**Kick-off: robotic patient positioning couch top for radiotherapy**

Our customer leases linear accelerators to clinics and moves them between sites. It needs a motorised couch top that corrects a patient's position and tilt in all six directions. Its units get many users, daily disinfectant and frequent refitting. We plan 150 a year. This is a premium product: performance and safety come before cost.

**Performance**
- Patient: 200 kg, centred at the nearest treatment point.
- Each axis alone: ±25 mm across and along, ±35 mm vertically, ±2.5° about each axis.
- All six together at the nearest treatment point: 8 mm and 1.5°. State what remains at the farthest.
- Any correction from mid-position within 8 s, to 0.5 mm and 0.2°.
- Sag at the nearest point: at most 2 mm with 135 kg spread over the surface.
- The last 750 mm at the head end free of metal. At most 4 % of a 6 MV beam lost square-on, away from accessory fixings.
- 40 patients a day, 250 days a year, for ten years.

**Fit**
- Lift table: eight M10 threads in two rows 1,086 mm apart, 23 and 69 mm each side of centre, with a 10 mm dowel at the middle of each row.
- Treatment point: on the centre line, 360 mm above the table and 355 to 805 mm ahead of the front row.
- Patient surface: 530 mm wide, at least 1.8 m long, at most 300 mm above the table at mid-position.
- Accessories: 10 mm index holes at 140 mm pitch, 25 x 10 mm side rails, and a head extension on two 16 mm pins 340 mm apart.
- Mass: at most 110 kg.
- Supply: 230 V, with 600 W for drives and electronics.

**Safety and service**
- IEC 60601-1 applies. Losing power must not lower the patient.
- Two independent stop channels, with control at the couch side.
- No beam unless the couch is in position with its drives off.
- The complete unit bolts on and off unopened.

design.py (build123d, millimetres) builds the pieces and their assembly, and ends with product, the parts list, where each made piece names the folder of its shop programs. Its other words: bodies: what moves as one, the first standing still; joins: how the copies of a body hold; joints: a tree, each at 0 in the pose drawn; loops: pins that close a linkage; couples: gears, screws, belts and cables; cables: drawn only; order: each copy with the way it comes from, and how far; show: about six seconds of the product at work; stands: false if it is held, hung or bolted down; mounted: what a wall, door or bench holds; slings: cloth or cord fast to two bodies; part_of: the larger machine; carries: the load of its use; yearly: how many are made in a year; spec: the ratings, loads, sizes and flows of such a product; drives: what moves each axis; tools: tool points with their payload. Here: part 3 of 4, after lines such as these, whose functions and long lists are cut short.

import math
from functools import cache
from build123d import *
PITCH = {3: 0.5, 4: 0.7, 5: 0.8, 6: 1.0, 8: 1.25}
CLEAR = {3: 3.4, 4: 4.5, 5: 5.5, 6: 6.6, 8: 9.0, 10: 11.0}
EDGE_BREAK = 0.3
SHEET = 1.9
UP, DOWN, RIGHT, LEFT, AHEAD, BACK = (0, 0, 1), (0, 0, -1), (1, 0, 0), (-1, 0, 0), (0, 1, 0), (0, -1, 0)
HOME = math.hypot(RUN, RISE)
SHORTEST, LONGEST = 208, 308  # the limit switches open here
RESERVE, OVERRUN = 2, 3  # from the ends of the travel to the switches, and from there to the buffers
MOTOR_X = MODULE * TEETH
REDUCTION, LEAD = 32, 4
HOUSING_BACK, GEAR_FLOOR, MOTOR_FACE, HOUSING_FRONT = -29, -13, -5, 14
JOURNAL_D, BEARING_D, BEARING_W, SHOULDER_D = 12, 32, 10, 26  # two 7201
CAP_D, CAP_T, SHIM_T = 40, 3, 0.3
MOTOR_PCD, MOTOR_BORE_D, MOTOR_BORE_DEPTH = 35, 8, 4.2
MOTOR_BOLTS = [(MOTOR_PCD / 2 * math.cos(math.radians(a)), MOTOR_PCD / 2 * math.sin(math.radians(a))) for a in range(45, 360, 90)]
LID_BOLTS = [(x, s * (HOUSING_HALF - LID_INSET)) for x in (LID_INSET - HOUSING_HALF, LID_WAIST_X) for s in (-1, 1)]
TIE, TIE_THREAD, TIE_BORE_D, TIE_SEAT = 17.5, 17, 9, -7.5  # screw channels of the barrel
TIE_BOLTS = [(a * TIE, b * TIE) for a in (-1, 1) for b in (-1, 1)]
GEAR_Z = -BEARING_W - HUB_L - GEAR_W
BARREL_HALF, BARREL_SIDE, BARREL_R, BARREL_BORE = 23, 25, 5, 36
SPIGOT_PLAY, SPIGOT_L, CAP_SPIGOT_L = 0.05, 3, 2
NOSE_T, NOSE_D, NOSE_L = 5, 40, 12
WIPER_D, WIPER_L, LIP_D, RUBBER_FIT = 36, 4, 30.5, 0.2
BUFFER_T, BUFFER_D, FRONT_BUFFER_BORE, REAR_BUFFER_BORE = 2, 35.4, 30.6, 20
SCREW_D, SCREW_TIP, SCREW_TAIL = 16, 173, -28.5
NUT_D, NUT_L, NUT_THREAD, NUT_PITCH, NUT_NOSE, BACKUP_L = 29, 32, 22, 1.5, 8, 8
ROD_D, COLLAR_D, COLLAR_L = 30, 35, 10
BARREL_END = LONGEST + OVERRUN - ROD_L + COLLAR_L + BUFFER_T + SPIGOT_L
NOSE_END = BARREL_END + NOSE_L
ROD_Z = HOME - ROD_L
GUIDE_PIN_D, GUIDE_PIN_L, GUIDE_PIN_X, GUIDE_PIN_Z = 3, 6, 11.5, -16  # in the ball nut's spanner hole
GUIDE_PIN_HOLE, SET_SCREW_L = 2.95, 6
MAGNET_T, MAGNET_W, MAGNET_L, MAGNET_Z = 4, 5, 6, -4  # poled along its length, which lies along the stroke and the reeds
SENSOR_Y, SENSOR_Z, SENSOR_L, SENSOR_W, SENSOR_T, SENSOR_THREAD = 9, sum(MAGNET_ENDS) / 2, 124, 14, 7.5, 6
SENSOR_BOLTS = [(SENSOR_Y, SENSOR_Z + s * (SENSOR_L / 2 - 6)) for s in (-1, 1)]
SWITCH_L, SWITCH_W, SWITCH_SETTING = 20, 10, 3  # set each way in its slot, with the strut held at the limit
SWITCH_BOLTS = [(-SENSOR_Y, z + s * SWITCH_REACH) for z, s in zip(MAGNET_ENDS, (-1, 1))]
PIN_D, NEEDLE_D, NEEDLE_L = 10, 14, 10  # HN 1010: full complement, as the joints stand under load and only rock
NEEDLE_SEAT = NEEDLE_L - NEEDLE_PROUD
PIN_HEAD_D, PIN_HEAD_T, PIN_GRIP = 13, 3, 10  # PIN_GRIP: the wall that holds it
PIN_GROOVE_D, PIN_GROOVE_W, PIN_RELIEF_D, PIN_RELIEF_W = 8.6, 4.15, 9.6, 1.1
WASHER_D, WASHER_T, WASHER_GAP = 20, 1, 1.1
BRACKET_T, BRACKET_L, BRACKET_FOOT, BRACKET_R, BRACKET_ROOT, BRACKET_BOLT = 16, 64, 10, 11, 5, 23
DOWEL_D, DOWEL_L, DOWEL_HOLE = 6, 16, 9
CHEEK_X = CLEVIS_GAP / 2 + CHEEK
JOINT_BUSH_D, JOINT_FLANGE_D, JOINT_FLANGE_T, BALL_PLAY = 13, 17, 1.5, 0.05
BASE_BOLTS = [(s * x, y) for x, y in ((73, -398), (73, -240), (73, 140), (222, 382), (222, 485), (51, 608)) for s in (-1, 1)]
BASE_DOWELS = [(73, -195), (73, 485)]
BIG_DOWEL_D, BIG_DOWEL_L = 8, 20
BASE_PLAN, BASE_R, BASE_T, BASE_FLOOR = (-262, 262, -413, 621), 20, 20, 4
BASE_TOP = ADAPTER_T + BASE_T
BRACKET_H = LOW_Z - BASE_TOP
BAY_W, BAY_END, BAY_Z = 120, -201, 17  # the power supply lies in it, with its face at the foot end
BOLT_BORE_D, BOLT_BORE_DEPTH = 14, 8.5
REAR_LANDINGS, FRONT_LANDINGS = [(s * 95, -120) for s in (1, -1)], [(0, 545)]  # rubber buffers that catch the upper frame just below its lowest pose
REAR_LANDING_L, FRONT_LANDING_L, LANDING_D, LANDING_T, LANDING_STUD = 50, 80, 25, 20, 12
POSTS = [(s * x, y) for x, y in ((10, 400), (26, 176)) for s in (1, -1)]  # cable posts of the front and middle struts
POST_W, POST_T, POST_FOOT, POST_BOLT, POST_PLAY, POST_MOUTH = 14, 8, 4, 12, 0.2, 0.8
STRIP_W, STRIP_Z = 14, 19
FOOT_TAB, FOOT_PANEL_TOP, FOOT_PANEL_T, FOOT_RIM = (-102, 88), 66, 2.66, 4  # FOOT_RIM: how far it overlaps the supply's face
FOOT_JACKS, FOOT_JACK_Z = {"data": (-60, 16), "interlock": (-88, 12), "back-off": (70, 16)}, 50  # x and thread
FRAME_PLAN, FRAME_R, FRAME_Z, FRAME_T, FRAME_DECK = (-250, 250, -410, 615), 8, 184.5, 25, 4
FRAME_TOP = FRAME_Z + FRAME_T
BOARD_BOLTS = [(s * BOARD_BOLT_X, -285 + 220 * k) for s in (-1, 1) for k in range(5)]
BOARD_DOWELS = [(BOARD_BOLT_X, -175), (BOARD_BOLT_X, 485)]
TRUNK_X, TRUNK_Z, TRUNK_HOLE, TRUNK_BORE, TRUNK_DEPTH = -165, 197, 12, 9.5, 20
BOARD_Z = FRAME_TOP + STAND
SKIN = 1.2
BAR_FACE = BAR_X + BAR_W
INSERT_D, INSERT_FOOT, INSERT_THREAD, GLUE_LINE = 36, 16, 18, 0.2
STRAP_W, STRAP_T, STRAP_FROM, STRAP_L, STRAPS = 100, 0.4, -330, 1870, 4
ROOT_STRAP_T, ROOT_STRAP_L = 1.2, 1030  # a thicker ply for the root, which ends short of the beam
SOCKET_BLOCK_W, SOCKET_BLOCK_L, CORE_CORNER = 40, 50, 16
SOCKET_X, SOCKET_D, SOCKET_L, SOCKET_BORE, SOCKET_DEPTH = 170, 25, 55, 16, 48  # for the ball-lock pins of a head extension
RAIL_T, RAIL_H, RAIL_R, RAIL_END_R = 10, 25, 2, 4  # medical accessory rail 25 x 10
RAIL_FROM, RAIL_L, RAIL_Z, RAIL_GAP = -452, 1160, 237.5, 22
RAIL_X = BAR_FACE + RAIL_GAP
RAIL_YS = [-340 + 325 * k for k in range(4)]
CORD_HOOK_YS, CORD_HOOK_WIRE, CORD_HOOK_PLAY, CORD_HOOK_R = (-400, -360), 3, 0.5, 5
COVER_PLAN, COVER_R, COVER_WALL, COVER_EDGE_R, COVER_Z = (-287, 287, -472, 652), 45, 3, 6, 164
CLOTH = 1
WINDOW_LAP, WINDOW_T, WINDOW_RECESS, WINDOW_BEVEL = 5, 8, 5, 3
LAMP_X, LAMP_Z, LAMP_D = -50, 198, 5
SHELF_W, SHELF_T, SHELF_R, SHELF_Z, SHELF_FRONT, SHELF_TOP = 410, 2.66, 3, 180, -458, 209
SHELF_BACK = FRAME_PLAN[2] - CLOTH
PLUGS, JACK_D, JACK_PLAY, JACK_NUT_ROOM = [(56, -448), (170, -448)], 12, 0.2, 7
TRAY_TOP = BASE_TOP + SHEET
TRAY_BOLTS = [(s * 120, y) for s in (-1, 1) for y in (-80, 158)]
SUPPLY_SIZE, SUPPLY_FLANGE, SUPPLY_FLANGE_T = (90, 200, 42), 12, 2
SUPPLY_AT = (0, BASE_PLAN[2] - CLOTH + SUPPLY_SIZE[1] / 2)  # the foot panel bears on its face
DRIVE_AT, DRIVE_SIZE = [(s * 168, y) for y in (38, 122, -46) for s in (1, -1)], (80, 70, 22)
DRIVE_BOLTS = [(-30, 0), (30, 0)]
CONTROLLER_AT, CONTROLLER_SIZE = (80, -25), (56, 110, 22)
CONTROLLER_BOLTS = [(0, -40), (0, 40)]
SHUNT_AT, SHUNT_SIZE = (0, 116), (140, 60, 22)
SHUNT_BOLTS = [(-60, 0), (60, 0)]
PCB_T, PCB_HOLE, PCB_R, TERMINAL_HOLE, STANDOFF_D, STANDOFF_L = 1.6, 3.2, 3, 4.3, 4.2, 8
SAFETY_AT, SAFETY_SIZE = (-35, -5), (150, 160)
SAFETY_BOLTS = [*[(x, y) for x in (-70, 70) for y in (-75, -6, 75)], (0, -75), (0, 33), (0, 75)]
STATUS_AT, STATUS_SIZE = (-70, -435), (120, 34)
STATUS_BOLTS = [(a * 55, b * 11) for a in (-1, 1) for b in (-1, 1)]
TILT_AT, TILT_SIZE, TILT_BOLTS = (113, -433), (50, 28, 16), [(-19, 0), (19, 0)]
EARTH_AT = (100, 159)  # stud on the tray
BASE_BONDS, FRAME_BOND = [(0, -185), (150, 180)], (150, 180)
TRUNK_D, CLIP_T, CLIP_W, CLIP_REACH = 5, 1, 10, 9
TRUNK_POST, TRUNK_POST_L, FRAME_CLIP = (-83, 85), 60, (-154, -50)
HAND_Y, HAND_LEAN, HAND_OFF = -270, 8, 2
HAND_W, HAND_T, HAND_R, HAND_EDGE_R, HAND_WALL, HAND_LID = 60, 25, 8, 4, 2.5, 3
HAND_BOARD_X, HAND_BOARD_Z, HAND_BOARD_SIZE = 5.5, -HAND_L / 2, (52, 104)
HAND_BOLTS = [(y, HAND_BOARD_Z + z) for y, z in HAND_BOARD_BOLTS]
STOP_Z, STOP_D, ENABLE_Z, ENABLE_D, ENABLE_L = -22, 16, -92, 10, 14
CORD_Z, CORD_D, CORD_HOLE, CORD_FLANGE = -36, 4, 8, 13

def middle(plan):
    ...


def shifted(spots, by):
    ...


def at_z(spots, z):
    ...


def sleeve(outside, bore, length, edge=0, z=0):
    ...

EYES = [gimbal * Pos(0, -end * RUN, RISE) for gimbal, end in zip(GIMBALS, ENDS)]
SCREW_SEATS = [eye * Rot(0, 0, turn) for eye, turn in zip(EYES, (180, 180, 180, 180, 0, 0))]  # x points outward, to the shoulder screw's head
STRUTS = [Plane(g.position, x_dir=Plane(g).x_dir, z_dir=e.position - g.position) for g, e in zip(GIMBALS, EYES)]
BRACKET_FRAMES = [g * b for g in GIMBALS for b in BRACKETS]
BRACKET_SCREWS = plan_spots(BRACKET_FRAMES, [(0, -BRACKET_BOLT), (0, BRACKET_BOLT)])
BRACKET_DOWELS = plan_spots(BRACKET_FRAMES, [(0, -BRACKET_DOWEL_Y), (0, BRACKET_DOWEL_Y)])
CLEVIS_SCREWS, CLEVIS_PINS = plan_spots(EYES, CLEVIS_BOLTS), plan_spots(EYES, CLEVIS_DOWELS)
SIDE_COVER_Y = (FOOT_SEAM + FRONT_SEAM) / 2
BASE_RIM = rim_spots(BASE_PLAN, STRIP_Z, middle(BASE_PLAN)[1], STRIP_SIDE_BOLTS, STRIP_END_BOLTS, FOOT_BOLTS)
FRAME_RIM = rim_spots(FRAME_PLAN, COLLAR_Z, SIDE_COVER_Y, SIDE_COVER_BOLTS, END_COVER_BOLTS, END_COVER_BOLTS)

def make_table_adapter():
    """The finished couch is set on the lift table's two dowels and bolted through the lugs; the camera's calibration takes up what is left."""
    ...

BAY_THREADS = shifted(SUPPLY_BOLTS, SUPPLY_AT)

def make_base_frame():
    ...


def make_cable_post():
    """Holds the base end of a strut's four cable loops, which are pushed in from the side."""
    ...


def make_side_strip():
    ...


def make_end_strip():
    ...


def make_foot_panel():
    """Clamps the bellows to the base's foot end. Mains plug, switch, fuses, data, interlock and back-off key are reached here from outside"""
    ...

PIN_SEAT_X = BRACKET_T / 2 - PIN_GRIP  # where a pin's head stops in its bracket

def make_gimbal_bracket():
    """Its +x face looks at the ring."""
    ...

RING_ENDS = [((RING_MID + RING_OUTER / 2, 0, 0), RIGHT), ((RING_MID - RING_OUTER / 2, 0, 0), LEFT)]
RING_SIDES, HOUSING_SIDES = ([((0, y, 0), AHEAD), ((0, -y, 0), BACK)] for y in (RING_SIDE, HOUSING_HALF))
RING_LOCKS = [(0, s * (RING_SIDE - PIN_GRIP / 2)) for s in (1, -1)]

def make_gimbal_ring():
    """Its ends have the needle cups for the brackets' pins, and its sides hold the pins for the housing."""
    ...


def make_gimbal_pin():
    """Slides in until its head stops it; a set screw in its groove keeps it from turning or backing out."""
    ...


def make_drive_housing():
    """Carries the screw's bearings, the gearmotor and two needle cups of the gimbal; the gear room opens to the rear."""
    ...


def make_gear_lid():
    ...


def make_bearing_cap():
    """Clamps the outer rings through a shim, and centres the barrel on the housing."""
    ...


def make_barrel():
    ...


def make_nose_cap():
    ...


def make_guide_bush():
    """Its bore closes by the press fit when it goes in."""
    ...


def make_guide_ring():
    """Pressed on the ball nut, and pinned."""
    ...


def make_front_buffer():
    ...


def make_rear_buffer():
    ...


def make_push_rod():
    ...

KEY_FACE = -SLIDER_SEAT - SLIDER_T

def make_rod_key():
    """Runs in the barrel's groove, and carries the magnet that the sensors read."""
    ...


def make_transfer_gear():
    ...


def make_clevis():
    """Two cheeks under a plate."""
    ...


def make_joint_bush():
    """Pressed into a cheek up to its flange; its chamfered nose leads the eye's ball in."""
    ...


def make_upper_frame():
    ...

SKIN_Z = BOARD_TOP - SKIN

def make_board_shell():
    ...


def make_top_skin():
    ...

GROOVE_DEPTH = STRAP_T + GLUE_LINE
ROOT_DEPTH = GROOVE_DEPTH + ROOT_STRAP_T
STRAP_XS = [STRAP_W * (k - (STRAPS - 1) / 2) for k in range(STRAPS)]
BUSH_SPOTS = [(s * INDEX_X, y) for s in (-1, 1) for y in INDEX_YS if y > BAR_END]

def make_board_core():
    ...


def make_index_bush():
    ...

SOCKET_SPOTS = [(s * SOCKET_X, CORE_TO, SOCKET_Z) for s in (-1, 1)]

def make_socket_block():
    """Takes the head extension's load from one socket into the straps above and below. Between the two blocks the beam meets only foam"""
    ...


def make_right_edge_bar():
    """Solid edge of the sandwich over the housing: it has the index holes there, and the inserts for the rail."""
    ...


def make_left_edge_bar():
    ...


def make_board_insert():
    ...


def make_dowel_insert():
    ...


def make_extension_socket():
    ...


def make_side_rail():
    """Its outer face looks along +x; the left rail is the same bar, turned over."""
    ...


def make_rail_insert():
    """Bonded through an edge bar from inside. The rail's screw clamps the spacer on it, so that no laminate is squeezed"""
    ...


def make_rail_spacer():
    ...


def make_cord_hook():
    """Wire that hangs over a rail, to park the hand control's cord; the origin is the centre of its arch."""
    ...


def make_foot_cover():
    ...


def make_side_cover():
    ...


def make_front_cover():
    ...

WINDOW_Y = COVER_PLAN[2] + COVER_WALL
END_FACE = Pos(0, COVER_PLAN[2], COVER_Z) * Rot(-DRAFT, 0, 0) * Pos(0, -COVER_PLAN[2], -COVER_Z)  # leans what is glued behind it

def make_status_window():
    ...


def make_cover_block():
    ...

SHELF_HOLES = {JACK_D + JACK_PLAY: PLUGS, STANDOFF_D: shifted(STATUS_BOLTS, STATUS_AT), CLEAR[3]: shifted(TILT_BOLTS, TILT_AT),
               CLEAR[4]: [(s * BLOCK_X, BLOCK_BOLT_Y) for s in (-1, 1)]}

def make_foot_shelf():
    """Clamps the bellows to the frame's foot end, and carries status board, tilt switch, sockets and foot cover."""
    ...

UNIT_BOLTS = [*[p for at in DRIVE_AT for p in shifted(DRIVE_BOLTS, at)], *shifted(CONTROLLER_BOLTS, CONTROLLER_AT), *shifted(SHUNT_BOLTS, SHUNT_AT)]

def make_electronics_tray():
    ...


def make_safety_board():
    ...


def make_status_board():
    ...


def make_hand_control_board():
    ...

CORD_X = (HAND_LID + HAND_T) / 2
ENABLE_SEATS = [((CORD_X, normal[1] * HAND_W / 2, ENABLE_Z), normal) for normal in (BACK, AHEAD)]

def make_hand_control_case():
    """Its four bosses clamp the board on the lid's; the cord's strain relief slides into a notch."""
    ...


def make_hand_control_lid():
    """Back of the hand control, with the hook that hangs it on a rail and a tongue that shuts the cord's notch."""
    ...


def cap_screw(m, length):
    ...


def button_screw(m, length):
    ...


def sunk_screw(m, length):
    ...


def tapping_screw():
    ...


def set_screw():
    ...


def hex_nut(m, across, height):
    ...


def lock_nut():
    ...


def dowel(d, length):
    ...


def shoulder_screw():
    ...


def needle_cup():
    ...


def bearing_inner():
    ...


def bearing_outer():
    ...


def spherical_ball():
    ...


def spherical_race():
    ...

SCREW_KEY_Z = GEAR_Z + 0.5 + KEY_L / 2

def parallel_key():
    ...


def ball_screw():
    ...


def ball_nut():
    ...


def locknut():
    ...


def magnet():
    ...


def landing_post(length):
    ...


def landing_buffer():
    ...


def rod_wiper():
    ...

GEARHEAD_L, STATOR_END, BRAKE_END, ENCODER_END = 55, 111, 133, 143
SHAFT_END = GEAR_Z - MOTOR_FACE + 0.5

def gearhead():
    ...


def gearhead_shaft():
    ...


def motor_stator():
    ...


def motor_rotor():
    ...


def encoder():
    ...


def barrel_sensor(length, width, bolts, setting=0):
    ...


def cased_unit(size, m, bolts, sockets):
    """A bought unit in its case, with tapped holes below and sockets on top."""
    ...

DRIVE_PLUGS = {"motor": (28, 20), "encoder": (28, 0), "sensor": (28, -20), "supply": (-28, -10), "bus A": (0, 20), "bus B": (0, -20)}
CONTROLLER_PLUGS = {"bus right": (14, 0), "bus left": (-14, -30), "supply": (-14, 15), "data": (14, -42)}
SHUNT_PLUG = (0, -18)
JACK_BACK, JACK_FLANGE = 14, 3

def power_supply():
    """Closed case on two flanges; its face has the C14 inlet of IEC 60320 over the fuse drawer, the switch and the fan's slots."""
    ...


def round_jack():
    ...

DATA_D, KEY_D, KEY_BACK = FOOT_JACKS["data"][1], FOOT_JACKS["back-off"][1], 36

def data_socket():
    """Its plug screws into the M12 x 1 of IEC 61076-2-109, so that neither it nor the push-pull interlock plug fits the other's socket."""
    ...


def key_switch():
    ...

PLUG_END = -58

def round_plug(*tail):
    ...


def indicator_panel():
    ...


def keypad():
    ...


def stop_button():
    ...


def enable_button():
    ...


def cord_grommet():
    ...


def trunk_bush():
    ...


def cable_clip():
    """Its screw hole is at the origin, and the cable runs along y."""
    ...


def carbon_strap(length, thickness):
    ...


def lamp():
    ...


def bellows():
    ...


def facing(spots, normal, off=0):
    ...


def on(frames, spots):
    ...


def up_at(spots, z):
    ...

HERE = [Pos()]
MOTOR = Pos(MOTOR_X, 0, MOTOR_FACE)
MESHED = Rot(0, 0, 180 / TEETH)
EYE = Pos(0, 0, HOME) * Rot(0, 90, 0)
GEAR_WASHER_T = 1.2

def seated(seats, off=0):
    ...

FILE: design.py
# Each strut's pieces in its own frame, by the link that carries them.
STRUT_PARTS = {
    "ring": {
        "Gimbal ring": HERE,
        "Needle bearing": seated(RING_ENDS, -NEEDLE_SEAT), "Bracket washer": seated(RING_ENDS),
        "Housing pin": seated(RING_SIDES),
        "Ring set screw": facing(at_z(RING_LOCKS, -PIN_GROOVE_D / 2), DOWN, SET_SCREW_L),
    },
    "barrel": {
        "Drive housing": HERE, "Bearing cap": HERE, "Barrel": HERE, "Nose cap": HERE,
        "Gear lid": [Pos(0, 0, HOUSING_BACK - SHEET)],
        "Lid screw": facing(at_z(LID_BOLTS, HOUSING_BACK), DOWN, SHEET),
        "Bearing outer ring": [Pos(0, 0, -BEARING_W), Pos()],
        "Bearing shim": [Pos(0, 0, BEARING_W)],
        "Rear buffer": [Pos(0, 0, HOUSING_FRONT + CAP_SPIGOT_L)],
        "Front buffer": [Pos(0, 0, BARREL_END - SPIGOT_L - BUFFER_T)],
        "Guide bush": [Pos(0, 0, BARREL_END - SPIGOT_L)],
        "Rod wiper": [Pos(0, 0, NOSE_END - WIPER_L)],
        "Barrel screw": facing(at_z(TIE_BOLTS, TIE_SEAT), DOWN),
        "Nose screw": up_at(TIE_BOLTS, BARREL_END + NOSE_T),
        "Length sensor": [Pos(-BARREL_SIDE, SENSOR_Y, SENSOR_Z)],
        "Limit switch": [Pos(-BARREL_SIDE, y, z) for y, z in SWITCH_BOLTS],
        "Sensor screw": facing([(-BARREL_SIDE, y, z) for y, z in SENSOR_BOLTS + SWITCH_BOLTS], LEFT, SENSOR_T),
        "Gearhead": [MOTOR], "Motor stator": [MOTOR], "Brake": [MOTOR], "Encoder": [MOTOR],
        "Motor screw": facing(at_z(shifted(MOTOR_BOLTS, (MOTOR_X, 0)), GEAR_FLOOR + MOTOR_BORE_DEPTH), DOWN),
        "Housing needle bearing": seated(HOUSING_SIDES, -NEEDLE_SEAT), "Housing washer": seated(HOUSING_SIDES),
    },
    "screw": {
        "Ball screw": HERE,
        "Bearing inner ring": [Pos(0, 0, -BEARING_W), Pos()],
        "Screw gear": [Pos(0, 0, GEAR_Z)],
        "Parallel key": [Pos(0, 0, SCREW_KEY_Z)],
        "Locknut": facing([(0, 0, GEAR_Z)], DOWN),
    },
    "output": {
        "Gearhead shaft": [MOTOR * MESHED],
        "Motor gear": [Pos(MOTOR_X, 0, GEAR_Z) * MESHED],
        "Gear washer": facing([(MOTOR_X, 0, GEAR_Z)], DOWN),
        "Gear screw": facing([(MOTOR_X, 0, GEAR_Z)], DOWN, GEAR_WASHER_T),
    },
    "rotor": {"Motor rotor": [MOTOR]},
    "rod": {
        "Push rod": [Pos(0, 0, ROD_Z)], "Rod key": [Pos(0, 0, ROD_Z)], "Ball nut": [Pos(0, 0, ROD_Z)],
        "Backup nut": [Pos(0, 0, ROD_Z + NUT_NOSE)],
        "Guide ring": [Pos(0, 0, ROD_Z - NUT_L)],
        "Guide pin": facing([(GUIDE_PIN_X, 0, ROD_Z + GUIDE_PIN_Z)], RIGHT),
        "Set screw": facing([(NUT_THREAD / 2, 0, ROD_Z + COLLAR_L / 2)], RIGHT, SET_SCREW_L),
        "Key screw": facing([(KEY_FACE, 0, ROD_Z + COLLAR_L / 2)], LEFT),
        "Magnet": [Pos(KEY_FACE, 0, ROD_Z + MAGNET_Z)],
        "Spherical race": [EYE],
    },
    "platform": {"Spherical ball": [EYE]},
}

DRIVES = [Pos(x, y, TRAY_TOP) * Rot(0, 0, 0 if x > 0 else 180) for x, y in DRIVE_AT]
SAFETY = Pos(*SAFETY_AT, BASE_TOP + STANDOFF_L)
STATUS = Pos(*STATUS_AT, SHELF_Z + STANDOFF_L)
HAND = Pos(RAIL_X + RAIL_T + HAND_OFF, HAND_Y, RAIL_Z + RAIL_H / 2) * Rot(0, -HAND_LEAN, 0)
HAND_BOARD = HAND * Plane((HAND_BOARD_X, 0, HAND_BOARD_Z), AHEAD, RIGHT).location
SUPPLY = Pos(*SUPPLY_AT, BAY_Z)
RING_TAG_T = 0.8
LOW_CLIP, HIGH_CLIP = Pos(*TRUNK_POST, TRAY_TOP + TRUNK_POST_L), Pos(*FRAME_CLIP, FRAME_Z) * Rot(0, 180, 0)
FOOT_FITTINGS = dict(zip(("Data socket", "Panel socket", "Back-off switch"), [(x, BASE_PLAN[2], FOOT_JACK_Z) for x, _ in FOOT_JACKS.values()]))
CORD_HOOK_Z = RAIL_Z + RAIL_H / 2 - RAIL_R - math.sqrt(CORD_HOOK_PLAY * (RAIL_T - 2 * RAIL_R + CORD_HOOK_PLAY))  # its arch lies on the rail's two round edges

BASE_PARTS = {
    "Table adapter": HERE, "Base frame": HERE, "Electronics tray": HERE, "Bellows": HERE, "Foot panel": HERE,
    "Base screw": up_at(BASE_BOLTS, BASE_TOP - BOLT_BORE_DEPTH),
    "Base dowel": up_at(BASE_DOWELS, 0.5),
    "Gimbal bracket": BRACKET_FRAMES,
    "Bracket screw": up_at(BRACKET_SCREWS, BASE_TOP + BRACKET_FOOT),
    "Bracket dowel": up_at(BRACKET_DOWELS, BASE_TOP - DOWEL_L / 2),
    "Bracket pin": on(BRACKET_FRAMES, facing([(PIN_SEAT_X, 0, BRACKET_H)], LEFT)),
    "Bracket set screw": on(BRACKET_FRAMES, [Pos(PIN_SEAT_X + PIN_GRIP / 2, 0, BRACKET_H + PIN_GROOVE_D / 2 + SET_SCREW_L)]),
    "Cable post": up_at(POSTS, BASE_TOP),
    "Post screw": up_at(shifted(POSTS, (0, POST_BOLT)), BASE_TOP + POST_FOOT),
    "Side strip": [Plane((x, middle(BASE_PLAN)[1], STRIP_Z), AHEAD, n).offset(CLOTH).location for x, n in ((BASE_PLAN[1], RIGHT), (BASE_PLAN[0], LEFT))],
    "End strip": [Plane((0, BASE_PLAN[3], STRIP_Z), RIGHT, AHEAD).offset(CLOTH).location],
    "Strip screw": [p for n in (RIGHT, LEFT, AHEAD) for p in facing(BASE_RIM[n], n, CLOTH + SHEET)],
    "Panel screw": facing(BASE_RIM[BACK], BACK, CLOTH + FOOT_PANEL_T),
    **{name: facing([spot], AHEAD, -CLOTH - FOOT_PANEL_T) for name, spot in FOOT_FITTINGS.items()},
    **{f"{name} nut": facing([spot], AHEAD, -CLOTH) for name, spot in FOOT_FITTINGS.items()},
    "Rear landing post": up_at(REAR_LANDINGS, BASE_TOP),
    "Front landing post": up_at(FRONT_LANDINGS, BASE_TOP),
    "Landing buffer": up_at(REAR_LANDINGS, BASE_TOP + REAR_LANDING_L) + up_at(FRONT_LANDINGS, BASE_TOP + FRONT_LANDING_L),
    "Tray screw": up_at(TRAY_BOLTS, TRAY_TOP),
    "Power supply": [SUPPLY],
    "Supply screw": up_at(BAY_THREADS, BAY_Z + SUPPLY_FLANGE_T),
    "Servo drive": DRIVES,
    "Controller": up_at([CONTROLLER_AT], TRAY_TOP),
    "Shunt regulator": up_at([SHUNT_AT], TRAY_TOP),
    "Unit screw": facing(at_z(UNIT_BOLTS, BASE_TOP), DOWN),
    "Earth stud": up_at([EARTH_AT], BASE_TOP),
    "Earth tag": up_at([EARTH_AT], TRAY_TOP),
    "Earth nut": up_at([EARTH_AT], TRAY_TOP + RING_TAG_T),
    "Base earth tag": up_at(BASE_BONDS, BASE_TOP),
    "Base earth screw": up_at(BASE_BONDS, BASE_TOP + RING_TAG_T),
    "Trunk post": up_at([TRUNK_POST], TRAY_TOP),
    "Trunk post screw": facing(at_z([TRUNK_POST], BASE_TOP), DOWN),
    "Base clip": [LOW_CLIP],
    "Base clip screw": [LOW_CLIP * Pos(0, 0, 2 * CLIP_T)],
    "Safety board": [SAFETY],
    "Safety standoff": on([SAFETY], up_at(SAFETY_BOLTS, -STANDOFF_L)),
    "Safety screw": on([SAFETY], up_at(SAFETY_BOLTS, PCB_T)),
}

PLATFORM_PARTS = {
    "Upper frame": HERE, "Board shell": HERE, "Board core": HERE, "Top skin": HERE, "Right edge bar": HERE, "Left edge bar": HERE,
    "Indicator panel": HERE, "Foot cover": HERE, "Front cover": HERE, "Status window": [END_FACE], "Foot shelf": HERE,
    "Clevis": EYES,
    "Joint bush": on(EYES, seated([((CHEEK_X, 0, 0), RIGHT), ((-CHEEK_X, 0, 0), LEFT)])),
    "Shoulder screw": on(SCREW_SEATS, facing([(CHEEK_X, 0, 0)], RIGHT, JOINT_FLANGE_T)),
    "Shoulder nut": on(SCREW_SEATS, facing([(-CHEEK_X, 0, 0)], LEFT, JOINT_FLANGE_T)),
    "Clevis screw": up_at(CLEVIS_SCREWS, FRAME_TOP),
    "Clevis dowel": up_at(CLEVIS_PINS, FRAME_TOP - DOWEL_L),
    "Frame earth tag": facing(at_z([FRAME_BOND], FRAME_Z), DOWN),
    "Frame earth screw": facing(at_z([FRAME_BOND], FRAME_Z), DOWN, RING_TAG_T),
    "Frame clip": [HIGH_CLIP],
    "Frame clip screw": [HIGH_CLIP * Pos(0, 0, 2 * CLIP_T)],
    "Root strap": [Pos(x, STRAP_FROM, z) for z in (BOARD_Z + SKIN + GROOVE_DEPTH, SKIN_Z - ROOT_DEPTH) for x in STRAP_XS],
    "Carbon strap": [Pos(x, STRAP_FROM, z) for z in (BOARD_Z + SKIN + GLUE_LINE, SKIN_Z - GROOVE_DEPTH) for x in STRAP_XS],
    "Index bush": up_at(BUSH_SPOTS, SKIN_Z),
    "Board insert": [Pos(x, y, FRAME_TOP) * Rot(0, 0, 0 if x > 0 else 180) for x, y in BOARD_BOLTS],
    "Dowel insert": up_at(BOARD_DOWELS, FRAME_TOP),
    "Socket block": [Pos(*spot) for spot in SOCKET_SPOTS],
    "Extension socket": facing(SOCKET_SPOTS, BACK, SOCKET_BLOCK_L - SOCKET_L),
    "Board screw": facing(at_z(BOARD_BOLTS, FRAME_Z + BOLT_BORE_DEPTH), DOWN),
    "Board dowel": up_at(BOARD_DOWELS, FRAME_TOP - BIG_DOWEL_L / 2),
    "Side rail": [Pos(RAIL_X, 0, RAIL_Z), Pos(-RAIL_X, 0, RAIL_Z) * Rot(0, 180, 0)],
    **dict.fromkeys(("Rail insert", "Rail spacer"), [p for n in (RIGHT, LEFT) for p in facing([(n[0] * BAR_FACE, y, RAIL_Z) for y in RAIL_YS], n)]),
    "Cord hook": [Pos(RAIL_X + RAIL_T / 2, y, CORD_HOOK_Z) for y in CORD_HOOK_YS],
    "Rail screw": [p for n in (RIGHT, LEFT) for p in facing([(n[0] * RAIL_X, y, RAIL_Z) for y in RAIL_YS], n, RAIL_T)],

    "Side cover": [Pos(0, SIDE_COVER_Y, 0) * Rot(0, 0, turn) for turn in (0, 180)],
    "Cover screw": [p for n in (RIGHT, LEFT, AHEAD) for p in facing(FRAME_RIM[n], n, CLOTH + COVER_WALL)],
    "Shelf screw": facing(FRAME_RIM[BACK], BACK, CLOTH + SHELF_T),
    "Trunk bush": facing([(TRUNK_X, SHELF_BACK, TRUNK_Z)], BACK, SHELF_T),
    "Cover block": up_at(SHELF_HOLES[CLEAR[4]], SHELF_Z + SHELF_T),
    "Block screw": facing(at_z(SHELF_HOLES[CLEAR[4]], SHELF_Z), DOWN),
    "Status lamp": [END_FACE * Plane((LAMP_X, WINDOW_Y + WINDOW_T + 1, LAMP_Z), RIGHT, BACK).location],
    "Status board": [STATUS],
    "Status standoff": on([STATUS], up_at(STATUS_BOLTS, -STANDOFF_L)),
    "Status screw": on([STATUS], up_at(STATUS_BOLTS, PCB_T)),
    "Tilt switch": up_at([TILT_AT], SHELF_Z + SHELF_T),
    "Tilt screw": facing(at_z(SHELF_HOLES[CLEAR[3]], SHELF_Z), DOWN),
    "Shelf socket": up_at(PLUGS, SHELF_Z),
    "Shelf socket nut": up_at(PLUGS, SHELF_Z + SHELF_T),
    "Bridging plug": up_at(PLUGS[:1], SHELF_Z),
    "Hand control plug": up_at(PLUGS[1:], SHELF_Z),
    "Hand control case": [HAND], "Hand control lid": [HAND], "Keypad": [HAND], "Hand control board": [HAND_BOARD],
    "Hand control screw": on([HAND], facing([(0, y, z) for y, z in HAND_BOLTS], LEFT)),
    "Stop button": on([HAND], facing([(HAND_T, 0, STOP_Z)], RIGHT)),
    "Stop button nut": on([HAND], facing([(HAND_T - HAND_WALL, 0, STOP_Z)], LEFT)),
    "Enable button": on([HAND], seated(ENABLE_SEATS)),
    "Enable button nut": on([HAND], [Plane(Vector(spot) - Vector(normal) * HAND_WALL, UP, -Vector(normal)).location for spot, normal in ENABLE_SEATS]),
    "Cord grommet": on([HAND], facing([(CORD_X, -HAND_W / 2, CORD_Z)], BACK)),
}

PLACES = {**{name: on([s.location for s in STRUTS], spots) for link in STRUT_PARTS.values() for name, spots in link.items()}, **BASE_PARTS, **PLATFORM_PARTS}


def copies(name, shape):
    return [place * shape for place in PLACES[name]]


if __name__ == "__main__":
    gear, grub, thrust_washer = make_transfer_gear(), set_screw(), sleeve(WASHER_D, NEEDLE_D + 0.1, WASHER_T)
    standoff, jack, jack_nut = sleeve(STANDOFF_D, 3, STANDOFF_L), round_jack(), hex_nut(JACK_D, 15, 3)
    tag, clip = sleeve(14, 4.3, RING_TAG_T), cable_clip()
    gimbal_pin, cup = make_gimbal_pin(), needle_cup()
    assembly = Compound(children=[
        *copies("Table adapter", make_table_adapter()),  # Table adapter
        *copies("Base frame", make_base_frame()),  # Base frame
        *copies("Base screw", cap_screw(8, 20)),  # Base screw
        *copies("Base dowel", dowel(BIG_DOWEL_D, BIG_DOWEL_L)),  # Base dowel
        *copies("Bellows", bellows()),  # Bellows
        *copies("Side strip", make_side_strip()),  # Side strip
        *copies("End strip", make_end_strip()),  # End strip
        *copies("Strip screw", button_screw(4, 10)),  # Strip screw
        *copies("Foot panel", make_foot_panel()),  # Foot panel
        *copies("Panel screw", button_screw(4, 12)),  # Panel screw
        *copies("Panel socket", jack),  # Panel socket
        *copies("Panel socket nut", jack_nut),  # Panel socket nut
        *copies("Data socket", data_socket()),  # Data socket
        *copies("Data socket nut", hex_nut(DATA_D, 19, 3)),  # Data socket nut
        *copies("Back-off switch", key_switch()),  # Back-off switch
        *copies("Back-off switch nut", hex_nut(KEY_D, 19, 3)),  # Back-off switch nut
        *copies("Rear landing post", landing_post(REAR_LANDING_L)),  # Rear landing post
        *copies("Front landing post", landing_post(FRONT_LANDING_L)),  # Front landing post
        *copies("Landing buffer", landing_buffer()),  # Landing buffer
        *copies("Cable post", make_cable_post()),  # Cable post
        *copies("Post screw", button_screw(4, 12)),  # Post screw
        *copies("Gimbal bracket", make_gimbal_bracket()),  # Gimbal bracket
        *copies("Bracket screw", cap_screw(8, 25)),  # Bracket screw
        *copies("Bracket dowel", dowel(DOWEL_D, DOWEL_L)),  # Bracket dowel
        *copies("Bracket pin", gimbal_pin),  # Bracket pin
        *copies("Bracket set screw", grub),  # Bracket set screw
        *copies("Bracket washer", thrust_washer),  # Bracket washer
        *copies("Gimbal ring", make_gimbal_ring()),  # Gimbal ring
        *copies("Needle bearing", cup),  # Needle bearing
        *copies("Housing pin", gimbal_pin),  # Housing pin
        *copies("Ring set screw", grub),  # Ring set screw
        *copies("Housing needle bearing", cup),  # Housing needle bearing
        *copies("Housing washer", thrust_washer),  # Housing washer
        *copies("Drive housing", make_drive_housing()),  # Drive housing
        *copies("Gear lid", make_gear_lid()),  # Gear lid
        *copies("Lid screw", button_screw(3, 8)),  # Lid screw
        *copies("Bearing outer ring", bearing_outer()),  # Bearing outer ring
        *copies("Bearing inner ring", bearing_inner()),  # Bearing inner ring
        *copies("Bearing shim", sleeve(BEARING_D - 0.1, SHOULDER_D, SHIM_T)),  # Bearing shim
        *copies("Bearing cap", make_bearing_cap()),  # Bearing cap
        *copies("Rear buffer", make_rear_buffer()),  # Rear buffer
        *copies("Front buffer", make_front_buffer()),  # Front buffer
        *copies("Barrel", make_barrel()),  # Barrel
        *copies("Nose cap", make_nose_cap()),  # Nose cap
        *copies("Guide bush", make_guide_bush()),  # Guide bush
        *copies("Rod wiper", rod_wiper()),  # Rod wiper
        *copies("Barrel screw", cap_screw(5, 35)),  # Barrel screw
        *copies("Nose screw", cap_screw(5, 20)),  # Nose screw
        *copies("Length sensor", barrel_sensor(SENSOR_L, SENSOR_W, [z - SENSOR_Z for _, z in SENSOR_BOLTS])),  # Length sensor
        *copies("Limit switch", barrel_sensor(SWITCH_L, SWITCH_W, [0], SWITCH_SETTING)),  # Limit switch
        *copies("Sensor screw", button_screw(3, 12)),  # Sensor screw
        *copies("Gearhead", gearhead()),  # Gearhead
        *copies("Gearhead shaft", gearhead_shaft()),  # Gearhead shaft
        *copies("Motor stator", motor_stator()),  # Motor stator
        *copies("Motor rotor", motor_rotor()),  # Motor rotor
        *copies("Brake", sleeve(32, 8.1, BRAKE_END - STATOR_END, EDGE_BREAK, STATOR_END)),  # Brake
        *copies("Encoder", encoder()),  # Encoder
        *copies("Motor screw", cap_screw(4, 10)),  # Motor screw
        *copies("Motor gear", gear),  # Motor gear
        *copies("Gear washer", sleeve(16, 4.3, GEAR_WASHER_T)),  # Gear washer
        *copies("Gear screw", button_screw(4, 8)),  # Gear screw
        *copies("Screw gear", gear),  # Screw gear
        *copies("Parallel key", parallel_key()),  # Parallel key
        *copies("Locknut", locknut()),  # Locknut
        *copies("Ball screw", ball_screw()),  # Ball screw
        *copies("Ball nut", ball_nut()),  # Ball nut
        *copies("Backup nut", sleeve(20, SCREW_D + 0.3, BACKUP_L, EDGE_BREAK)),  # Backup nut
        *copies("Guide ring", make_guide_ring()),  # Guide ring
        *copies("Guide pin", dowel(GUIDE_PIN_D, GUIDE_PIN_L)),  # Guide pin
        *copies("Push rod", make_push_rod()),  # Push rod
        *copies("Set screw", grub),  # Set screw
        *copies("Rod key", make_rod_key()),  # Rod key
        *copies("Key screw", sunk_screw(3, 10)),  # Key screw
        *copies("Magnet", magnet()),  # Magnet
        *copies("Spherical race", spherical_race()),  # Spherical race
        *copies("Spherical ball", spherical_ball()),  # Spherical ball
        *copies("Joint bush", make_joint_bush()),  # Joint bush
        *copies("Shoulder screw", shoulder_screw()),  # Shoulder screw
        *copies("Shoulder nut", lock_nut()),  # Shoulder nut
        *copies("Clevis", make_clevis()),  # Clevis
        *copies("Clevis screw", sunk_screw(6, 16)),  # Clevis screw
        *copies("Clevis dowel", dowel(DOWEL_D, DOWEL_L)),  # Clevis dowel
        *copies("Upper frame", make_upper_frame()),  # Upper frame
        *copies("Frame earth tag", tag),  # Frame earth tag
        *copies("Frame earth screw", button_screw(4, 8)),  # Frame earth screw
        *copies("Frame clip", clip),  # Frame clip
        *copies("Frame clip screw", button_screw(4, 10)),  # Frame clip screw
        *copies("Board shell", make_board_shell()),  # Board shell
        *copies("Board core", make_board_core()),  # Board core
        *copies("Root strap", carbon_strap(ROOT_STRAP_L, ROOT_STRAP_T)),  # Root strap
        *copies("Carbon strap", carbon_strap(STRAP_L, STRAP_T)),  # Carbon strap
        *copies("Top skin", make_top_skin()),  # Top skin
        *copies("Right edge bar", make_right_edge_bar()),  # Right edge bar
        *copies("Left edge bar", make_left_edge_bar()),  # Left edge bar
        *copies("Socket block", make_socket_block()),  # Socket block
        *copies("Index bush", make_index_bush()),  # Index bush
        *copies("Board insert", make_board_insert()),  # Board insert
        *copies("Dowel insert", make_dowel_insert()),  # Dowel insert
        *copies("Extension socket", make_extension_socket()),  # Extension socket
        *copies("Indicator panel", indicator_panel()),  # Indicator panel
        *copies("Board screw", cap_screw(8, 30)),  # Board screw
        *copies("Board dowel", dowel(BIG_DOWEL_D, BIG_DOWEL_L)),  # Board dowel
        *copies("Side rail", make_side_rail()),  # Side rail
        *copies("Rail insert", make_rail_insert()),  # Rail insert
        *copies("Rail spacer", make_rail_spacer()),  # Rail spacer
        *copies("Rail screw", sunk_screw(8, 50)),  # Rail screw
        *copies("Cord hook", make_cord_hook()),  # Cord hook
        *copies("Foot cover", make_foot_cover()),  # Foot cover
        *copies("Side cover", make_side_cover()),  # Side cover
        *copies("Front cover", make_front_cover()),  # Front cover
        *copies("Cover screw", button_screw(4, 12)),  # Cover screw
        *copies("Cover block", make_cover_block()),  # Cover block
        *copies("Block screw", button_screw(4, 12)),  # Block screw
        *copies("Status window", make_status_window()),  # Status window
        *copies("Status lamp", lamp()),  # Status lamp
        *copies("Foot shelf", make_foot_shelf()),  # Foot shelf
        *copies("Shelf screw", button_screw(4, 12)),  # Shelf screw
        *copies("Trunk bush", trunk_bush()),  # Trunk bush
        *copies("Status board", make_status_board()),  # Status board
        *copies("Status standoff", standoff),  # Status standoff
        *copies("Status screw", button_screw(3, 6)),  # Status screw
        *copies("Tilt switch", cased_unit(TILT_SIZE, 3, TILT_BOLTS, [(0, 0)])),  # Tilt switch
        *copies("Tilt screw", button_screw(3, 8)),  # Tilt screw
        *copies("Shelf socket", jack),  # Shelf socket
        *copies("Shelf socket nut", jack_nut),  # Shelf socket nut
        *copies("Bridging plug", round_plug((0, -46))),  # Bridging plug
        *copies("Hand control plug", round_plug((6, PLUG_END), (0, PLUG_END))),  # Hand control plug
        *copies("Hand control case", make_hand_control_case()),  # Hand control case
        *copies("Hand control lid", make_hand_control_lid()),  # Hand control lid
        *copies("Hand control board", make_hand_control_board()),  # Hand control board
        *copies("Hand control screw", tapping_screw()),  # Hand control screw
        *copies("Keypad", keypad()),  # Keypad
        *copies("Stop button", stop_button()),  # Stop button
        *copies("Stop button nut", hex_nut(STOP_D, 19, 3)),  # Stop button nut
        *copies("Enable button", enable_button()),  # Enable button
        *copies("Enable button nut", hex_nut(ENABLE_D, 12, 2)),  # Enable button nut
        *copies("Cord grommet", cord_grommet()),  # Cord grommet
        *copies("Electronics tray", make_electronics_tray()),  # Electronics tray
        *copies("Tray screw", button_screw(4, 10)),  # Tray screw
        *copies("Power supply", power_supply()),  # Power supply
        *copies("Supply screw", button_screw(4, 8)),  # Supply screw
        *copies("Servo drive", cased_unit(DRIVE_SIZE, 3, DRIVE_BOLTS, DRIVE_PLUGS.values())),  # Servo drive
        *copies("Controller", cased_unit(CONTROLLER_SIZE, 3, CONTROLLER_BOLTS, CONTROLLER_PLUGS.values())),  # Controller
        *copies("Shunt regulator", cased_unit(SHUNT_SIZE, 3, SHUNT_BOLTS, [SHUNT_PLUG])),  # Shunt regulator
        *copies("Unit screw", button_screw(3, 6)),  # Unit screw
        *copies("Earth stud", sleeve(4, 0, 12)),  # Earth stud
        *copies("Earth tag", tag),  # Earth tag
        *copies("Earth nut", hex_nut(4, 7, 3.2)),  # Earth nut
        *copies("Base earth tag", tag),  # Base earth tag
        *copies("Base earth screw", button_screw(4, 8)),  # Base earth screw
        *copies("Trunk post", hex_nut(4, 7, TRUNK_POST_L)),  # Trunk post
        *copies("Trunk post screw", button_screw(4, 8)),  # Trunk post screw
        *copies("Base clip", clip),  # Base clip
        *copies("Base clip screw", button_screw(4, 10)),  # Base clip screw
        *copies("Safety board", make_safety_board()),  # Safety board
        *copies("Safety standoff", standoff),  # Safety standoff
        *copies("Safety screw", button_screw(3, 6)),  # Safety screw
    ])


# ================================================================ pieces
SIX = range(1, 7)


def every(*names):
    return [f"{name}-{k + 1}" for name in names for k in range(len(PLACES[name]))]


def of(n, *names, among=6):
    """The copies that belong to the n-th strut, side or pair."""
    return [copy for name in names for each in [len(PLACES[name]) // among] for copy in every(name)[(n - 1) * each:n * each]]


def made(name, material, finish, folder=None):
    return {name: {"folder": folder or name.lower().replace(" ", "_"), "material": material, "finish": finish}}


def bought(names, what, **more):
    return {name: {"bought": what, **more} for name in names.split(", ")}


def thread(d, pitch, start, end, male=False):
    return {"male": male, "d": d, "pitch": pitch, "from": start, "to": end}


def base_threads(m, spots, depth):
    return [thread(m, PITCH[m], (x, y, 0), (x, y, depth)) for x, y in spots]


ALUMINIUM, SHEET_ALUMINIUM, ACETAL = "aluminium 6061-T6", "aluminium 5052-H32", "acetal (POM)"
LAMINATE = "phenolic laminate"
GLOSS_BLACK, COVER_GREY, BLACK_ANODISED = "#17151c paint", "#2e2d36 paint", "#1c1c20 anodised aluminium"
GEARMOTOR = "brushless servo motor 24 V 100 W with planetary gearbox 32:1, 0.4 N m spring brake and encoder"
BALL_SCREW = "ball screw 16 x 4 with preloaded nut and bronze backup nut, end machined"
ANGULAR, SPHERICAL = "sealed angular contact ball bearing 7201, 12 x 32 x 10", "high-misalignment spherical plain bearing 10 x 22 x 20, 25 degrees"
STEEL = {"material": "steel", "finish": "steel"}
JACK_THREAD = thread(JACK_D, 1, (0, 0, 0), (0, 0, JACK_BACK), True)
LANDING_THREAD = thread(8, PITCH[8], (0, 0, 0), (0, 0, -LANDING_STUD), True)

PIECES = {
    **made("Table adapter", "mild steel S235", "zinc steel"),
    **made("Base frame", ALUMINIUM, BLACK_ANODISED),
    **made("Upper frame", ALUMINIUM, BLACK_ANODISED),
    **made("Cable post", "PA12", "light grey plastic"),
    **made("Gimbal bracket", "steel C45", "zinc steel"),
    **made("Gimbal ring", "alloy steel 42CrMo4", "blackened steel"),
    **made("Bracket pin", "case-hardening steel 16MnCr5", "steel", "gimbal_pin"),
    **made("Housing pin", "case-hardening steel 16MnCr5", "steel", "gimbal_pin"),
    **made("Drive housing", "aluminium 7075-T6", "anodised aluminium"),
    **made("Gear lid", SHEET_ALUMINIUM, "anodised aluminium"),
    **made("Bearing cap", ALUMINIUM, "aluminium"),
    **made("Barrel", "aluminium 6063-T6", "anodised aluminium"),
    **made("Nose cap", ALUMINIUM, BLACK_ANODISED),
    **made("Guide bush", ACETAL, "white plastic"),
    **made("Guide ring", ACETAL, "white plastic"),
    **made("Rod key", ACETAL, "white plastic"),
    **made("Front buffer", "rubber NBR", "black rubber"),
    **made("Rear buffer", "rubber NBR", "black rubber"),
    **made("Push rod", "steel C45", "chrome"),
    **made("Screw gear", "case-hardening steel 16MnCr5", "steel", "transfer_gear"),
    **made("Motor gear", "case-hardening steel 16MnCr5", "steel", "transfer_gear"),
    **made("Clevis", "steel C45", "zinc steel"),
    **made("Joint bush", "stainless steel 303", "stainless steel"),
    **made("Board shell", "PC", GLOSS_BLACK),
    **made("Board core", "foam", "#e8e2cf plastic"),  # rigid PMI foam of 75 kg/m3, not a soft one
    **made("Top skin", LAMINATE, GLOSS_BLACK),
    **made("Right edge bar", LAMINATE, "black plastic"),
    **made("Left edge bar", LAMINATE, "black plastic"),
    **made("Socket block", LAMINATE, "black plastic"),
    **made("Extension socket", LAMINATE, "black plastic"),
    **made("Index bush", LAMINATE, "black plastic"),
    **made("Board insert", ALUMINIUM, "anodised aluminium"),
    **made("Dowel insert", ALUMINIUM, "anodised aluminium"),
    **made("Side rail", ALUMINIUM, BLACK_ANODISED),
    **made("Rail insert", ALUMINIUM, "aluminium"),
    **made("Rail spacer", ALUMINIUM, BLACK_ANODISED),
    **made("Cord hook", "stainless steel 304", "chrome"),
    **made("Side strip", SHEET_ALUMINIUM, BLACK_ANODISED),
    **made("End strip", SHEET_ALUMINIUM, BLACK_ANODISED),
    **made("Foot panel", SHEET_ALUMINIUM, BLACK_ANODISED),
    **made("Foot cover", "ABS V0", COVER_GREY),
    **made("Side cover", "ABS V0", COVER_GREY),
    **made("Front cover", "ABS V0", COVER_GREY),
    **made("Cover block", "ABS V0", "black plastic"),
    **made("Status window", "acrylic", "#08080c plastic"),
    **made("Foot shelf", SHEET_ALUMINIUM, BLACK_ANODISED),
    **made("Electronics tray", SHEET_ALUMINIUM, "aluminium"),
    **made("Safety board", "FR4", "green"),
    **made("Status board", "FR4", "green"),
    **made("Hand control board", "FR4", "green"),
    **made("Hand control case", "PA12", "#a9a9b2 paint"),
    **made("Hand control lid", "PA12", "#2a2a30 paint"),
    **bought("Gearhead", GEARMOTOR, grams=270, **STEEL, threads=base_threads(4, MOTOR_BOLTS, 9)),
    **bought("Gearhead shaft", GEARMOTOR, grams=90, **STEEL, threads=[thread(4, PITCH[4], (0, 0, SHAFT_END), (0, 0, SHAFT_END + 10))]),
    **bought("Motor stator", GEARMOTOR, grams=300, material="steel", finish="black paint"),
    **bought("Motor rotor", GEARMOTOR, grams=90, **STEEL),
    **bought("Brake", GEARMOTOR, grams=90, **STEEL),
    **bought("Encoder", GEARMOTOR, grams=15, material="PBT", finish="black plastic"),
    **bought("Ball screw", BALL_SCREW, grams=255, **STEEL, threads=[thread(JOURNAL_D, 1, (0, 0, GEAR_Z + 2), (0, 0, SCREW_TAIL), True)]),
    **bought("Ball nut", BALL_SCREW, grams=120, **STEEL, threads=[thread(NUT_THREAD, NUT_PITCH, (0, 0, 0), (0, 0, NUT_NOSE), True)]),
    **bought("Backup nut", BALL_SCREW, grams=8, material="bronze", finish="bronze"),
    **bought("Bearing inner ring", ANGULAR, grams=16, **STEEL),
    **bought("Bearing outer ring", ANGULAR, grams=21, **STEEL),
    **bought("Spherical ball", SPHERICAL, grams=16, **STEEL),
    **bought("Spherical race", SPHERICAL, grams=8, **STEEL),
    **bought("Needle bearing, Housing needle bearing", "full-complement drawn cup needle bearing HN 1010, 10 x 14 x 10", grams=4.6, **STEEL),
    **bought("Bracket washer, Housing washer", "PTFE-faced thrust washer 14 x 20 x 1", grams=1.3, material="bronze", finish="bronze"),
    **bought("Bearing shim", "shim ring 26 x 32 x 0.3", grams=0.6, **STEEL),  # picked from 0.1 to 0.6, so that the cap stands 0.03 proud
    **bought("Locknut", "self-locking bearing locknut M12 x 1", grams=11, **STEEL, threads=[thread(JOURNAL_D, 1, (0, 0, 0), (0, 0, 6))]),
    **bought("Parallel key", "parallel key DIN 6885 A 4 x 4 x 8", grams=1, **STEEL),
    **bought("Gear washer", "shaft end washer 4.3 x 16 x 1.2", grams=2, **STEEL),
    **bought("Rod wiper", "rod wiper 30 x 36 x 4", grams=2, material="rubber NBR", finish="black rubber"),
    **bought("Magnet", "neodymium block magnet N42, 6 x 5 x 4, poled through the 6", grams=0.9, material="steel", finish="chrome"),
    **bought("Guide pin", "ISO2338 3x6"),
    **bought("Set screw, Ring set screw, Bracket set screw", "ISO4026 M4x6"),
    **bought("Root strap", "pultruded carbon strip 100 x 1.2, 165 GPa, cut to length", grams=198, material="carbon fibre", finish="black plastic"),
    **bought("Carbon strap", "unidirectional carbon strip 100 x 0.4, 165 GPa, cut to length", grams=120, material="carbon fibre", finish="black plastic"),
    **bought("Length sensor", "absolute magnetic position sensor 110 mm, 24 V", grams=30, material="PBT", finish="#1f4fa0 plastic"),
    **bought("Limit switch", "magnetic reed switch 24 V 0.5 A, normally closed, opens at 2 mT, with a slot for setting", grams=4, material="PBT", finish="black plastic"),
    **bought("Shoulder screw", "shoulder screw ISO 7379 10 x 40, M8", grams=40, **STEEL, threads=[thread(8, PITCH[8], (0, 0, -40), (0, 0, -53), True)]),
    **bought("Shoulder nut", "ISO7040 M8"),
    **bought("Base screw", "ISO4762 M8x20"),
    **bought("Bracket screw", "ISO4762 M8x25"),
    **bought("Board screw", "ISO4762 M8x30"),
    **bought("Barrel screw", "ISO4762 M5x35"),
    **bought("Nose screw", "ISO4762 M5x20"),
    **bought("Motor screw", "ISO4762 M4x10"),
    **bought("Clevis screw", "ISO10642 M6x16"),
    **bought("Rail screw", "ISO10642 M8x50", finish="blackened steel"),
    **bought("Key screw", "ISO10642 M3x10"),
    **bought("Unit screw, Safety screw, Status screw", "ISO7380 M3x6"),
    **bought("Lid screw, Tilt screw", "ISO7380 M3x8"),
    **bought("Sensor screw", "ISO7380 M3x12"),
    **bought("Gear screw, Supply screw, Trunk post screw, Base earth screw, Frame earth screw", "ISO7380 M4x8"),
    **bought("Strip screw, Tray screw, Base clip screw, Frame clip screw", "ISO7380 M4x10", finish="blackened steel"),
    **bought("Cover screw, Shelf screw, Block screw, Post screw, Panel screw", "ISO7380 M4x12", finish="blackened steel"),
    **bought("Hand control screw", "TAPPING 2.9x13"),
    **bought("Bracket dowel, Clevis dowel", "ISO2338 6x16"),
    **bought("Base dowel, Board dowel", "ISO2338 8x20"),
    **bought("Safety standoff, Status standoff", "STANDOFF M3x8"),
    **bought("Earth stud", "STUD M4x12"),
    **bought("Earth nut", "ISO4032 M4"),
    **bought("Earth tag, Base earth tag, Frame earth tag", "serrated ring terminal M4 for protective earth", grams=1, material="brass", finish="brass"),
    **bought("Trunk post", "hexagon spacer M4 x 60, tapped at both ends", grams=5, material="aluminium", finish="aluminium", threads=base_threads(4, [(0, 0)], TRUNK_POST_L)),
    **bought("Base clip, Frame clip", "P-clip for a 5 mm cable", grams=0.5, material="PA6", finish="black plastic"),
    **bought("Power supply", "enclosed medical power supply 230 V to 24 V 600 W, with C14 inlet, mains switch, two fuses, filter and fan", grams=950,
             material="aluminium", finish="#1c1c20 paint"),
    **bought("Servo drive", "servo drive 24 V 5 A, 15 A peak, with safe torque off, brake output and CAN", grams=170, material="aluminium", finish="#30343a paint",
             threads=base_threads(3, DRIVE_BOLTS, 6)),
    **bought("Controller", "motion controller 24 V 5 W, Ethernet and two CAN ports", grams=220, material="aluminium", finish="#b8bcc2 paint", threads=base_threads(3, CONTROLLER_BOLTS, 6)),
    **bought("Shunt regulator", "shunt regulator 27 V with its braking resistor, 300 W for 5 s", grams=260, material="aluminium", finish="aluminium",
             threads=base_threads(3, SHUNT_BOLTS, 6)),
    **bought("Tilt switch", "two-axis tilt switch 24 V 1 W, two contacts that open at 4 degrees", grams=45, material="PBT", finish="#d8b020 plastic",
             threads=base_threads(3, TILT_BOLTS, 6)),
    **bought("Panel socket", "push-pull panel socket, 10 poles, with a key of its own, M12 x 1", grams=12, material="brass", finish="chrome", threads=[JACK_THREAD]),
    **bought("Data socket", "screw-locked M12 Ethernet panel socket, X-coded, M16 x 1.5", grams=20, material="brass", finish="chrome",
             threads=[thread(DATA_D, 1.5, (0, 0, 0), (0, 0, JACK_BACK), True)]),
    **bought("Data socket nut", "panel nut M16 x 1.5", grams=2, material="brass", finish="chrome", threads=[thread(DATA_D, 1.5, (0, 0, 0), (0, 0, 3))]),
    **bought("Back-off switch", "spring-return key switch 16 mm, 24 V 1 A, three normally open contacts", grams=25, material="zinc", finish="#1c1c20 paint",
             threads=[thread(KEY_D, 1, (0, 0, 0), (0, 0, JACK_BACK), True)]),
    **{name: {"bought": f"hexagon spacer M8 x {length}, male and female", "grams": length, **STEEL,
              "threads": [LANDING_THREAD, thread(8, PITCH[8], (0, 0, length), (0, 0, length - LANDING_STUD - 4))]}
       for name, length in (("Rear landing post", REAR_LANDING_L), ("Front landing post", FRONT_LANDING_L))},
    **bought("Landing buffer", "rubber buffer 25 x 20 on a steel stud M8 x 12", grams=22, material="rubber NR", finish="black rubber", threads=[LANDING_THREAD]),
    **bought("Shelf socket", "keyed push-pull panel socket, 12 poles, M12 x 1", grams=12, material="brass", finish="chrome", threads=[JACK_THREAD]),
    **bought("Panel socket nut, Shelf socket nut", "panel nut M12 x 1", grams=2, material="brass", finish="chrome", threads=[thread(JACK_D, 1, (0, 0, 0), (0, 0, 3))]),
    **bought("Hand control plug", "keyed push-pull plug, 12 poles, with bend relief", grams=22, material="brass", finish="#34343a paint"),
    **bought("Bridging plug", "keyed push-pull plug, 12 poles, that bridges both stop contacts and leaves the enable contacts open", grams=22, material="brass", finish="#34343a paint"),
    **bought("Status lamp", "LED 5", finish="#35e070 plastic"),
    **bought("Indicator panel", "self-adhesive membrane panel with four green indicators, 24 V", grams=8, material="PET", finish="#23302b plastic"),
    **bought("Keypad", "self-adhesive membrane keypad, 15 keys, with serial coder", grams=8, material="PET", finish="#4a4c55 plastic"),
    **bought("Stop button", "low-profile latching stop button 16 mm, 24 V 1 A, two normally closed contacts", grams=10, material="PA6", finish="#c0281e plastic",
             threads=[thread(STOP_D, 1, (0, 0, 0), (0, 0, -10), True)]),
    **bought("Stop button nut, Back-off switch nut", "panel nut M16 x 1", grams=2, material="brass", finish="chrome", threads=[thread(STOP_D, 1, (0, 0, 0), (0, 0, 3))]),
    **bought("Enable button", "momentary push button 10 mm, 24 V 0.5 A, normally open", grams=4, material="PA6", finish="#a9a9b2 plastic",
             threads=[thread(ENABLE_D, 0.75, (0, 0, 0), (0, 0, -8), True)]),
    **bought("Enable button nut", "panel nut M10 x 0.75", grams=1, material="brass", finish="chrome", threads=[thread(ENABLE_D, 0.75, (0, 0, 0), (0, 0, 2))]),
    **bought("Trunk bush", "slit rubber cable grommet with sleeve, 9.5 x 12 x 20", grams=1.5, material="rubber", finish="black rubber"),
    **bought("Cord grommet", "flanged strain relief grommet, moulded on the 4 mm coiled cord of twelve cores", grams=1.5, material="rubber", finish="black rubber"),
    **bought("Bellows", "pleated bellows of flame-retardant coated fabric, with a zip whose slider ends under a clamp strip", grams=900, material="fabric", finish="#0b0b0d fabric"),
}

# ================================================================ links and joints
# The bellows is clamped to both frames and folds between them; it is listed with the base
BODIES = {"base": every(*BASE_PARTS), "platform": every(*PLATFORM_PARTS, *STRUT_PARTS["platform"])}
JOINTS, LOOPS, COUPLES, JOINS = [], [], [], []
TRAVEL = [math.ceil(SHORTEST + RESERVE - HOME), math.floor(LONGEST - RESERVE - HOME)]


def join(kind, small, large):
    """Each small copy to its own large one, or all to the same."""
    JOINS.extend([copy, large[k * len(large) // len(small)], kind] for k, copy in enumerate(small))


# Gimbals and eyes only follow the struts, by up to 22 of the 25 degrees that they can swing, and are given no range of their own
for n, strut in zip(SIX, STRUTS):
    BODIES.update({f"{link} {n}": of(n, *parts) for link, parts in STRUT_PARTS.items() if link != "platform"})
    centre, motor, eye = (tuple(strut.from_local_coords(p)) for p in ((0, 0, 0), (MOTOR_X, 0, 0), (0, 0, HOME)))
    across, over, along = tuple(strut.x_dir), tuple(strut.y_dir), tuple(strut.z_dir)
    JOINTS += [
        {"name": f"lean {n}", "type": "hinge", "on": "base", "moves": f"ring {n}", "at": centre, "axis": across},
        {"name": f"swing {n}", "type": "hinge", "on": f"ring {n}", "moves": f"barrel {n}", "at": centre, "axis": over},
        {"name": f"strut {n}", "type": "slide", "on": f"barrel {n}", "moves": f"rod {n}", "at": centre, "axis": along, "range": TRAVEL},
        {"name": f"screw turn {n}", "type": "hinge", "on": f"barrel {n}", "moves": f"screw {n}", "at": centre, "axis": along},
        {"name": f"output turn {n}", "type": "hinge", "on": f"barrel {n}", "moves": f"output {n}", "at": motor, "axis": along},
        {"name": f"rotor turn {n}", "type": "hinge", "on": f"barrel {n}", "moves": f"rotor {n}", "at": motor, "axis": along},
    ]
    COUPLES += [
        {"follows": f"screw turn {n}", "drive": f"strut {n}", "ratio": -360 / LEAD, "between": of(n, "Ball screw", "Ball nut"), "unit": True},
        {"follows": f"output turn {n}", "drive": f"screw turn {n}", "ratio": -1, "between": of(n, "Motor gear", "Screw gear")},
        {"follows": f"rotor turn {n}", "drive": f"output turn {n}", "ratio": REDUCTION, "between": of(n, "Motor rotor", "Gearhead shaft"), "unit": True},
    ]
    if n == 1:
        JOINTS.append({"name": "eye 1", "type": "ball", "on": "rod 1", "moves": "platform", "at": eye, "axis": across})
    else:
        LOOPS.append({"type": "ball", "between": [f"rod {n}", "platform"], "at": eye, "axis": across})

for small, large in (("Needle bearing", "Gimbal ring"), ("Housing needle bearing", "Drive housing"), ("Guide bush", "Nose cap"),
                     ("Rod wiper", "Nose cap"), ("Guide ring", "Ball nut"), ("Guide pin", "Ball nut"), ("Guide pin", "Guide ring"),
                     ("Spherical race", "Push rod"), ("Magnet", "Rod key"), ("Joint bush", "Clevis"),
                     ("Bracket dowel", "Base frame"), ("Base dowel", "Table adapter"), ("Clevis dowel", "Upper frame"), ("Board dowel", "Dowel insert"), ("Trunk bush", "Upper frame"),
                     ("Safety standoff", "Electronics tray"), ("Earth stud", "Electronics tray"), ("Status standoff", "Foot shelf")):
    join("press", every(small), every(large))
join("press", every("Bridging plug", "Hand control plug"), every("Shelf socket"))  # they latch, and let go when their sleeves are pulled
for small, large in (("Rear buffer", "Bearing cap"), ("Front buffer", "Nose cap"), ("Board core", "Board shell"), ("Top skin", "Board core"),
                     ("Right edge bar", "Board shell"), ("Left edge bar", "Board shell"), ("Right edge bar", "Top skin"), ("Left edge bar", "Top skin"),
                     ("Board insert", "Board core"), ("Board insert", "Top skin"), ("Dowel insert", "Board core"), ("Extension socket", "Socket block"),
                     ("Socket block", "Board core"),
                     ("Index bush", "Board core"), ("Bracket washer", "Gimbal ring"), ("Housing washer", "Drive housing"),
                     ("Indicator panel", "Board core"), ("Status window", "Foot cover"), ("Cover block", "Foot cover"), ("Status lamp", "Status window"),
                     ("Root strap", "Board core"), ("Carbon strap", "Root strap"), ("Carbon strap", "Board core"), ("Keypad", "Hand control case")):
    join("glue", every(small), every(large))
join("glue", every("Board insert"), every("Left edge bar", "Right edge bar"))
join("glue", every("Dowel insert"), every("Right edge bar"))
for layer in (1, 2):
    join("glue", every("Socket block"), of(layer, "Carbon strap", among=2)[::STRAPS - 1])
join("glue", every("Rail insert"), every("Right edge bar", "Left edge bar"))
# Shell, skin and straps are bonded to each other too, across a glue line of 0.2 that isn't drawn
join("rests", every("Hand control lid", "Cord hook"), of(1, "Side rail", among=2))


# ================================================================ order of assembly
# Every screw on a strut or a clevis goes in with thread locker; bearings, screws and gears are greased for life.
def put(names, way=None, travel=60):
    return {"put": names, "from": tuple(way), "travel": travel} if way is not None else {"put": names}


def group(name, *steps):
    return {"group": name, "steps": list(steps)}
